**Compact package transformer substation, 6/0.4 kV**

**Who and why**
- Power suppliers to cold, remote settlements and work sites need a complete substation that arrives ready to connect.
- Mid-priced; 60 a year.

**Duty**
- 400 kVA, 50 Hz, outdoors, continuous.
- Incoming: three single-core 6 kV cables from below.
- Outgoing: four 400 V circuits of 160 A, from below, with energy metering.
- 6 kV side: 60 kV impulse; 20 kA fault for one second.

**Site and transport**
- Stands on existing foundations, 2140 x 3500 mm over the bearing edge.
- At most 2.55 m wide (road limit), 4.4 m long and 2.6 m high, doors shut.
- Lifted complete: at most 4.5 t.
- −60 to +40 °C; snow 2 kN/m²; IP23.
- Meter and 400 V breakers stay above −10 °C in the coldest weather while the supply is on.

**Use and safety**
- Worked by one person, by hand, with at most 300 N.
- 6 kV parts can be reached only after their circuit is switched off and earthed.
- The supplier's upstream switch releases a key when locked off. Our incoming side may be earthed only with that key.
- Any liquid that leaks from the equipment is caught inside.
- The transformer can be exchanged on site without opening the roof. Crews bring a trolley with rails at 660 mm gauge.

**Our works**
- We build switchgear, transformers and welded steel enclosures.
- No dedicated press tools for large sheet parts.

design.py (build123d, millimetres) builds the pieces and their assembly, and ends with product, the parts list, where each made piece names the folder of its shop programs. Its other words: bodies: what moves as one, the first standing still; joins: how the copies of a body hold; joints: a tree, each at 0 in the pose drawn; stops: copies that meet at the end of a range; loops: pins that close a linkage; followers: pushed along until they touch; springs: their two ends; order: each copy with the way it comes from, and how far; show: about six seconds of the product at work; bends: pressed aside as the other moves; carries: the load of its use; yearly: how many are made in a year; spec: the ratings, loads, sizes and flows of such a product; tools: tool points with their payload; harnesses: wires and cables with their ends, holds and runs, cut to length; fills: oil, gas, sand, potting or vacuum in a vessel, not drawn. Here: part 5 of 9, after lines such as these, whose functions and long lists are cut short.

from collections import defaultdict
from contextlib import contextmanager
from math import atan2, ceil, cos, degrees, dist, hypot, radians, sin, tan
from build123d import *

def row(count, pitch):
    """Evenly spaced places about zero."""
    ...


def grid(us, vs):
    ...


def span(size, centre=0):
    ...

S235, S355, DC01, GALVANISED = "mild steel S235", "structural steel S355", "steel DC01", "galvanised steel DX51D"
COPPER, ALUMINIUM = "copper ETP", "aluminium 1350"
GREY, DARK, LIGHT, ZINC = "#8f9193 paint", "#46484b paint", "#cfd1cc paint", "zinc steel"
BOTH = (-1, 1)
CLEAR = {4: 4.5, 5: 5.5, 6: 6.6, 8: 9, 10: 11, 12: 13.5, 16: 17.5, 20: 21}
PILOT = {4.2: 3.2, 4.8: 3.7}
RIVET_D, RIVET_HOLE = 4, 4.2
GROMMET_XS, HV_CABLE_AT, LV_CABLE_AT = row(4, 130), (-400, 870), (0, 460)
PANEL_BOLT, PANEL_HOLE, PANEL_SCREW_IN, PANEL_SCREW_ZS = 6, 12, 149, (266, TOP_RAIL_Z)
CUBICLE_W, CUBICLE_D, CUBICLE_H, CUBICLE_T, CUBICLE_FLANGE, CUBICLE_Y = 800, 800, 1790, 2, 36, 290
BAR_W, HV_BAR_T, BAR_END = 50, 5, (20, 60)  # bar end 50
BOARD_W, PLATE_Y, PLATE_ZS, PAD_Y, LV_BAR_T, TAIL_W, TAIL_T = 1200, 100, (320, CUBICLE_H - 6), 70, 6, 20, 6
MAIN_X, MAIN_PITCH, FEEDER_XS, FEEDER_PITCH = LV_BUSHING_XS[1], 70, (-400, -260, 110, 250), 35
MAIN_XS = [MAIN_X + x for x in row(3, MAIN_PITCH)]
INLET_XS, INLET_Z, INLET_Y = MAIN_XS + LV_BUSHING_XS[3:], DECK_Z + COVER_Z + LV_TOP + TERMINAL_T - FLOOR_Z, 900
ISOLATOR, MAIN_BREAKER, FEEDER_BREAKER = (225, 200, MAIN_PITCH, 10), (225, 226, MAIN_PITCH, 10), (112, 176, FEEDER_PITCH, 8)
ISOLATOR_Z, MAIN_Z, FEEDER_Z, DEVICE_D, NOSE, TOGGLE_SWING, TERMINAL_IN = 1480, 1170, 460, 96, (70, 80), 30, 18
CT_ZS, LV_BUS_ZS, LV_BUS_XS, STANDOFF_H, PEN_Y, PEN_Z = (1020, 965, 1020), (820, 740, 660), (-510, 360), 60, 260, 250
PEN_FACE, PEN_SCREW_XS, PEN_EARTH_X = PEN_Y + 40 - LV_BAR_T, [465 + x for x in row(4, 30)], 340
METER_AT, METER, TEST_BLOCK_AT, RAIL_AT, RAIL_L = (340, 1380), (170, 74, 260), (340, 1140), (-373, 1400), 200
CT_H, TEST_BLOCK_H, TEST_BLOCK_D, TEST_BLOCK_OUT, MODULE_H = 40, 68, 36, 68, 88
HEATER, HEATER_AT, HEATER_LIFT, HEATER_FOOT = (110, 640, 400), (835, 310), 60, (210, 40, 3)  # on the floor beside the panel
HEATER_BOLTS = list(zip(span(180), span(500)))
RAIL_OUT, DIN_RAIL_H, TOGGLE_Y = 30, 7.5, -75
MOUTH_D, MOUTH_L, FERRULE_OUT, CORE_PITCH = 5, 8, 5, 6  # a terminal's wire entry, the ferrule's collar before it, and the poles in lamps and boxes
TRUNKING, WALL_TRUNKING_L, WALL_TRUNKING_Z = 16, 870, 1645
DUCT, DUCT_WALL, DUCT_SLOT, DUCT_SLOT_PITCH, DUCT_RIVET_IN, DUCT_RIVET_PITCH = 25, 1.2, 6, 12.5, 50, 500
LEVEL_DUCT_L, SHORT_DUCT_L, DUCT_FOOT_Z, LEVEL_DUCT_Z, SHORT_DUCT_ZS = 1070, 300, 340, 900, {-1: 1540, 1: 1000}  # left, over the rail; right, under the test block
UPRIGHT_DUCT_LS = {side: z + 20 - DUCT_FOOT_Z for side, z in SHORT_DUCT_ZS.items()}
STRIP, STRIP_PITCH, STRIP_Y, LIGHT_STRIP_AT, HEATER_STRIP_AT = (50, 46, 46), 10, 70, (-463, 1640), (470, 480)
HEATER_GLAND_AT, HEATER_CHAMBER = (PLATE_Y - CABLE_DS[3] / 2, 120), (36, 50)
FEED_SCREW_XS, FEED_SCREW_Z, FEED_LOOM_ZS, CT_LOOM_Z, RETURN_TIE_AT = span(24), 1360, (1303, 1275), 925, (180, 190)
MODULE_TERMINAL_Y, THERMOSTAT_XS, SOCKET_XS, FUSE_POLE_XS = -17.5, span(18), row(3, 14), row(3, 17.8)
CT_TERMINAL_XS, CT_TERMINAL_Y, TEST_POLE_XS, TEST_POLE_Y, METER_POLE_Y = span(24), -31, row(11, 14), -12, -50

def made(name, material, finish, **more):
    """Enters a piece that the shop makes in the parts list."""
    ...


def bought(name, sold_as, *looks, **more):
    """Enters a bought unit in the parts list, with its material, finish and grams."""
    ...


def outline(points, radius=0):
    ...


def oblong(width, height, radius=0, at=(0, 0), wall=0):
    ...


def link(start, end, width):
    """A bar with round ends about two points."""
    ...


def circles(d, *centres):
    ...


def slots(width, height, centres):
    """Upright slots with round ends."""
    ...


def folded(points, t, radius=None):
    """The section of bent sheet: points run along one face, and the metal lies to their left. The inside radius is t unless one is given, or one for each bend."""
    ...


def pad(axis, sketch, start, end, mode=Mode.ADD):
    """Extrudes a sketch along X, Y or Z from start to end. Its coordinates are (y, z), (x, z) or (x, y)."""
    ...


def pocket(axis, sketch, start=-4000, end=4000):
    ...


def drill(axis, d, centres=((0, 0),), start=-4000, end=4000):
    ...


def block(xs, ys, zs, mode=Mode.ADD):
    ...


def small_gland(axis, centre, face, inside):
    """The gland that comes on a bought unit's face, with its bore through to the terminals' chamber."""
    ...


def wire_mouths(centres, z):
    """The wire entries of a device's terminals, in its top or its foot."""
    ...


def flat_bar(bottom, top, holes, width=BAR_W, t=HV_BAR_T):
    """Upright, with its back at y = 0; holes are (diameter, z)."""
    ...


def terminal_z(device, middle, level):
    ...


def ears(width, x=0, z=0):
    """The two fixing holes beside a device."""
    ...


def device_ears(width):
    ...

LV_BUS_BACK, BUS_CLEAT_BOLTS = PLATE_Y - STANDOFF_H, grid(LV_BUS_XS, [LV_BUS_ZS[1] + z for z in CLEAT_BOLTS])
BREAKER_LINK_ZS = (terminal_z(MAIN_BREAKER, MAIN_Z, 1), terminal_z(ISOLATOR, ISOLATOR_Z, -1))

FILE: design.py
@made("Neutral inlet bar", COPPER, "copper")
def make_neutral_inlet_bar():
    end, top = INLET_Y - PEN_Y - 40, INLET_Z - PEN_Z
    with BuildPart() as bar:
        pad("X", folded([(end, top), (0, top), (0, -BAR_W / 2)], LV_BAR_T, 8), *span(BAR_W))
        drill("Y", CLEAR[12])
        drill("Z", CLEAR[12], [(0, end - BAR_W / 2)])
    return bar.part

@made("Earth and neutral bar", COPPER, "copper")
def make_earth_and_neutral_bar():
    half = BOARD_W / 2 - CUBICLE_T
    with BuildPart() as bar:
        pad("Z", folded([(half, -20), (half, 40), (-half, 40), (-half, -20)], LV_BAR_T, 8), *span(BAR_W))
        drill("X", CLEAR[10])
        drill("Y", CLEAR[12], grid([INLET_XS[3], PEN_EARTH_X], [0]))
        drill("Y", CLEAR[8], grid([x - 100 for x in GROMMET_XS], [0]))
        drill("Y", 6, [(side * x, 0) for side, x in grid(BOTH, PEN_SCREW_XS)])  # tapped: each auxiliary neutral and earth has a screw of its own
    return bar.part


@made("Breaker link bar", COPPER, "copper")
def make_breaker_link_bar():
    length = BREAKER_LINK_ZS[1] - BREAKER_LINK_ZS[0]
    with BuildPart() as bar:
        add(flat_bar(-TERMINAL_IN, length + TERMINAL_IN, [(CLEAR[10], 0), (CLEAR[10], length)], t=LV_BAR_T))
        drill("Y", 6, grid(FEED_SCREW_XS, [FEED_SCREW_Z - BREAKER_LINK_ZS[0]]))  # tapped for an auxiliary breaker's feed, and for the meter's
    return bar.part


def joggled_bar(length, width, t, near_hole, far_hole):
    """Runs up from a terminal behind the other busbars, and steps forward to its own."""
    step = PAD_Y - LV_BUS_BACK - t
    with BuildPart() as bar:
        pad("X", folded([(0, -TERMINAL_IN), (0, length - 28 - step), (-step, length - 28), (-step, length + 20)], t, 8), *span(width))
        drill("Y", near_hole)
        drill("Y", far_hole, [(0, length)])
    return bar.part


def main_bar(phase):
    return joggled_bar(terminal_z(MAIN_BREAKER, MAIN_Z, -1) - LV_BUS_ZS[phase], BAR_W, LV_BAR_T, CLEAR[10], CLEAR[10])


def feeder_tail(phase):
    return joggled_bar(LV_BUS_ZS[phase] - terminal_z(FEEDER_BREAKER, FEEDER_Z, 1), TAIL_W, TAIL_T, CLEAR[8], 6)  # tapped for the busbar's bolt


def tail_xs(phase):
    return [x + (phase - 1) * FEEDER_PITCH for x in FEEDER_XS]


def lv_busbar(phase):
    with BuildPart() as bar:
        block((LV_BUS_XS[0] - BAR_W / 2, LV_BUS_XS[1] + BAR_W / 2), (-LV_BAR_T, 0), span(BAR_W))
        drill("Y", CLEAR[6], grid(tail_xs(phase), [0]))
        drill("Y", CLEAR[10], [(MAIN_XS[phase], 0)])
    return bar.part


@made("Main bar L1", COPPER, "copper")
def make_main_bar_l1():
    return main_bar(0)


@made("Main bar L2", COPPER, "copper")
def make_main_bar_l2():
    return main_bar(1)


@made("Main bar L3", COPPER, "copper")
def make_main_bar_l3():
    return main_bar(2)


@made("Feeder tail L1", COPPER, "copper")
def make_feeder_tail_l1():
    return feeder_tail(0)


@made("Feeder tail L2", COPPER, "copper")
def make_feeder_tail_l2():
    return feeder_tail(1)


@made("Feeder tail L3", COPPER, "copper")
def make_feeder_tail_l3():
    return feeder_tail(2)


@made("LV busbar L1", COPPER, "copper")
def make_lv_busbar_l1():
    return lv_busbar(0)


@made("LV busbar L2", COPPER, "copper")
def make_lv_busbar_l2():
    return lv_busbar(1)


@made("LV busbar L3", COPPER, "copper")
def make_lv_busbar_l3():
    return lv_busbar(2)


@bought("Current transformer", "current transformer 600/5 A, class 0.5S, window 51 x 11, with bar clip and M4 terminals", "PC V0", "#e4e4df plastic", 450)
def make_current_transformer():
    with BuildPart() as case:
        pad("Z", oblong(84, 56, 8), *span(CT_H))
        for d, out in ((12, 0), (4, 1)):  # S1 and S2
            pad("Y", circles(d, *grid(CT_TERMINAL_XS, [0])), CT_TERMINAL_Y - out, 0)
        pad("Y", circles(8, *grid(CT_TERMINAL_XS, [0])), CT_TERMINAL_Y - 4, CT_TERMINAL_Y - 1)
        pocket("Z", oblong(BAR_W + 1, 11))
        for side in BOTH:
            block(span(10), (side * LV_BAR_T / 2, side * 12), (CT_H / 2, CT_H / 2 + 8))
    return case.part


@bought("Energy meter", "three-phase energy meter 3 x 230/400 V, 5 A, 2 W", "PC V0", "#e4e4df plastic", 1500)
def make_energy_meter():
    width, depth, height = METER
    with BuildPart() as meter:
        pad("Y", oblong(width, height, 8), -depth, 0)
        pad("Y", oblong(width - 40, 100, 4, (0, 40)), -PLATE_Y - 4, -depth)
        pocket("Y", oblong(90, 30, 2, (0, 55)), end=-PLATE_Y - 3)
        wire_mouths(grid(TEST_POLE_XS[:-1], [METER_POLE_Y]), -height / 2)
        device_ears(width)
    return meter.part


@bought("Test block", "sealable metering test block 400 V 10 A, 10 poles and earth, with shorting links", "PC V0", "#3a3c3f plastic", 400)
def make_test_block():
    """Its poles stand in the meter's order: S1, voltage and S2 of each phase, then the neutral. Its own bridge joins the three S2 to the last, the earth."""
    with BuildPart() as case:
        pad("Y", oblong(METER[0], TEST_BLOCK_H, 4), -TEST_BLOCK_D, 0)
        wire_mouths(grid(TEST_POLE_XS, [TEST_POLE_Y]), -TEST_BLOCK_H / 2)
        wire_mouths(grid(TEST_POLE_XS[:-1], [TEST_POLE_Y]), TEST_BLOCK_H / 2)
        device_ears(METER[0])
    return case.part


@bought("Terminal strip", "terminal strip of three screw terminals 6 mm2 (L, N, PE), finger-safe, with fixing flanges", "PA6 V0", "#a9aaa6 plastic", 60)
def make_terminal_strip():
    width, depth, height = STRIP
    with BuildPart() as strip:
        block(span(width), (-4, 0), span(height / 2))
        block(span(3 * STRIP_PITCH), (-depth, 0), span(height))
        for z in span(height):
            wire_mouths(grid(row(3, STRIP_PITCH), [STRIP_Y - PLATE_Y]), z)
        drill("Y", MOUTH_D, grid(row(3, STRIP_PITCH), span(height / 2)), end=MOUTH_L - depth)  # the screws' wells
        device_ears(width)
    return strip.part


@bought("Heater", "floor convector heater 230 V 1500 W, with thermal cut-out and cable gland", DC01, LIGHT, 5500)
def make_heater():
    """The LV room loses about 26 W/K, so it keeps the meter and the breakers above -5 C at -60 outside."""
    depth, length, height = HEATER
    top = HEATER_LIFT + height
    with BuildPart() as heater:
        pad("Y", oblong(depth, height, 10, (0, top - height / 2)), *span(length))
        pocket("Z", slots(6, 120, grid(row(6, 12), row(4, 140))), top - 5, top)  # outlet grille
        for _, y in HEATER_BOLTS:
            pad("Z", oblong(*HEATER_FOOT[:2], 5, (0, y)), 0, HEATER_FOOT[2])
            block(span(depth - 20), span(HEATER_FOOT[2], y), (0, HEATER_LIFT))
        drill("Z", CLEAR[PANEL_BOLT], HEATER_BOLTS)
        entry = (HEATER_GLAND_AT[0] - HEATER_AT[1], HEATER_GLAND_AT[1])
        pocket("X", oblong(HEATER_CHAMBER[1], HEATER_CHAMBER[1], at=entry), 2 - depth / 2, HEATER_CHAMBER[0] - depth / 2)  # its terminals lie under the element, in the cold air
        small_gland("X", entry, -depth / 2, 2 - depth / 2)
    return heater.part


@bought("DIN rail", "DIN rail 35 x 7.5, 200 long", GALVANISED, ZINC, 65)
def make_din_rail():
    half = [(0, 13.5), (-6.5, 13.5), (-6.5, 17.5), (-7.5, 17.5), (-7.5, 12.5), (-1, 12.5)]
    with BuildPart() as rail:
        pad("X", outline(half + [(y, -z) for y, z in half[::-1]]), *span(RAIL_L))
        for x in row(8, 25):
            pocket("Y", link((x - 4.85, 0), (x + 4.85, 0), 5.3))
    return rail.part


def module(width, terminal_xs, levels=BOTH):
    """A modular device, with terminals in its foot, its top or both; its DIN foot's floor is at y = 0."""
    block(span(width), (-44, 5), span(MODULE_H))
    block(span(width), (-68, -44), span(45))
    block(span(width), (0, 1.3), span(35.3), Mode.SUBTRACT)
    block(span(width), (0, 5), span(33), Mode.SUBTRACT)
    for level in levels:
        wire_mouths(grid(terminal_xs, [MODULE_TERMINAL_Y]), level * MODULE_H / 2)


@bought("Auxiliary breaker", "miniature circuit breaker 1-pole 230 V 10 A, 15 kA, with rail clip", "PA6 V0", "#e4e4df plastic", 110)
def make_auxiliary_breaker():
    with BuildPart() as case:
        module(17.8, [0])
        block(span(10), (-78, -68), (2, 9))
    return case.part


@bought("Thermostat", "thermostat 230 V 10 A, 0 to 60 C, with rail clip", "PA6 V0", "#e4e4df plastic", 120)
def make_thermostat():
    with BuildPart() as case:
        module(35.6, THERMOSTAT_XS, [1])
        pad("Y", circles(22), -73, -68)
    return case.part


@bought("Service socket", "earthed socket 230 V 16 A, with rail clip", "PA6 V0", "#e4e4df plastic", 130)
def make_service_socket():
    with BuildPart() as case:
        module(44.5, SOCKET_XS, [1])
        drill("Y", 39, end=-50.5)
        drill("Y", 5.2, grid(span(19), [0]), end=-32)
    return case.part


@bought("Meter fuse holder", "sealable fuse holder 3-pole 400 V, with links 10 x 38 gG 2 A, 100 kA, with rail clip", "PA6 V0", "#e4e4df plastic", 190)
def make_meter_fuse_holder():
    with BuildPart() as case:
        module(53.4, FUSE_POLE_XS)
    return case.part


def hat_bracket(out, height, holes):
    half = [(0, -height / 2 - 23), (0, -height / 2), (CUBICLE_T - out, -height / 2)]
    with BuildPart() as bracket:
        pad("X", folded(half + [(y, -z) for y, z in half[::-1]], CUBICLE_T), *span(RAIL_L))
        drill("Y", PILOT[4.8], holes)
    return bracket.part


@made("Rail bracket", GALVANISED, ZINC)
def make_rail_bracket():
    return hat_bracket(RAIL_OUT, 44, grid(span(RAIL_L - 25), [0]))


@made("Test block bracket", GALVANISED, ZINC)
def make_test_block_bracket():  # it brings the block out to its window, where it is worked with the front shut
    return hat_bracket(TEST_BLOCK_OUT, 100, ears(METER[0]))


def duct_rivets(length):
    reach = length - 2 * DUCT_RIVET_IN
    spaces = ceil(reach / DUCT_RIVET_PITCH)
    return row(spaces + 1, reach // spaces)


def duct_slots(length):
    return row(int(length / DUCT_SLOT_PITCH) - 1, DUCT_SLOT_PITCH)


def trunking(size, length):
    """Along x, with its back at y = 0."""
    with BuildPart() as duct:
        pad("X", oblong(size, size, at=(-size / 2, 0), wall=DUCT_WALL), *span(length))
        drill("Y", RIVET_HOLE, grid(duct_rivets(length), [0]), start=-size / 2)
    return duct.part


def slotted_duct(length, side=0, junctions=()):
    """Where another duct ends against it, the fingers of that side are broken out."""
    depth = DUCT - 2 * DUCT_WALL - 2
    with BuildPart() as duct:
        add(trunking(DUCT, length))
        with BuildSketch(mode=Mode.PRIVATE) as gaps:
            with Locations(*grid(duct_slots(length), [-DUCT / 2])):
                Rectangle(DUCT_SLOT, depth)
        pocket("Z", gaps.sketch)
        for x in junctions:
            pocket("Z", oblong(DUCT + DUCT_SLOT, depth, at=(x, -DUCT / 2)), 0, side * DUCT)
    return duct.part


def upright_duct(side):
    length = UPRIGHT_DUCT_LS[side]
    return slotted_duct(length, side, [z - DUCT_FOOT_Z - length / 2 for z in (LEVEL_DUCT_Z, SHORT_DUCT_ZS[side])])


DUCT_UNIT = "slotted wiring duct 25 x 25 with lid, halogen-free, {} long"


@bought("Level wiring duct", DUCT_UNIT.format(LEVEL_DUCT_L), "PC-ABS V0", "#a9aaa6 plastic")
def make_level_wiring_duct():
    return slotted_duct(LEVEL_DUCT_L)


@bought("Short wiring duct", DUCT_UNIT.format(SHORT_DUCT_L), "PC-ABS V0", "#a9aaa6 plastic")
def make_short_wiring_duct():
    return slotted_duct(SHORT_DUCT_L)


@bought("Left wiring duct", DUCT_UNIT.format(UPRIGHT_DUCT_LS[-1]), "PC-ABS V0", "#a9aaa6 plastic")
def make_left_wiring_duct():
    return upright_duct(-1)


@bought("Right wiring duct", DUCT_UNIT.format(UPRIGHT_DUCT_LS[1]), "PC-ABS V0", "#a9aaa6 plastic")
def make_right_wiring_duct():
    return upright_duct(1)


@bought("Wall trunking", f"mini trunking 16 x 16 with lid, halogen-free, {WALL_TRUNKING_L} long", "PC-ABS V0", "#e4e4df plastic")
def make_wall_trunking():
    return trunking(TRUNKING, WALL_TRUNKING_L)


# ---------------------------------------------------------------- Putting together
PLACES, BODIES = defaultdict(list), defaultdict(list, frame=[])
JOINS, JOINTS, STOPS, LOOPS, FOLLOWERS, SPRINGS, BENDS, HARNESSES, ORDER = ([] for _ in range(9))
BENCH = [ORDER]


def tidy(vector):
    return [round(value, 4) + 0 for value in vector]


def facing(at, out):
    """A place whose z axis points along out."""
    return Plane(origin=at, z_dir=out).location
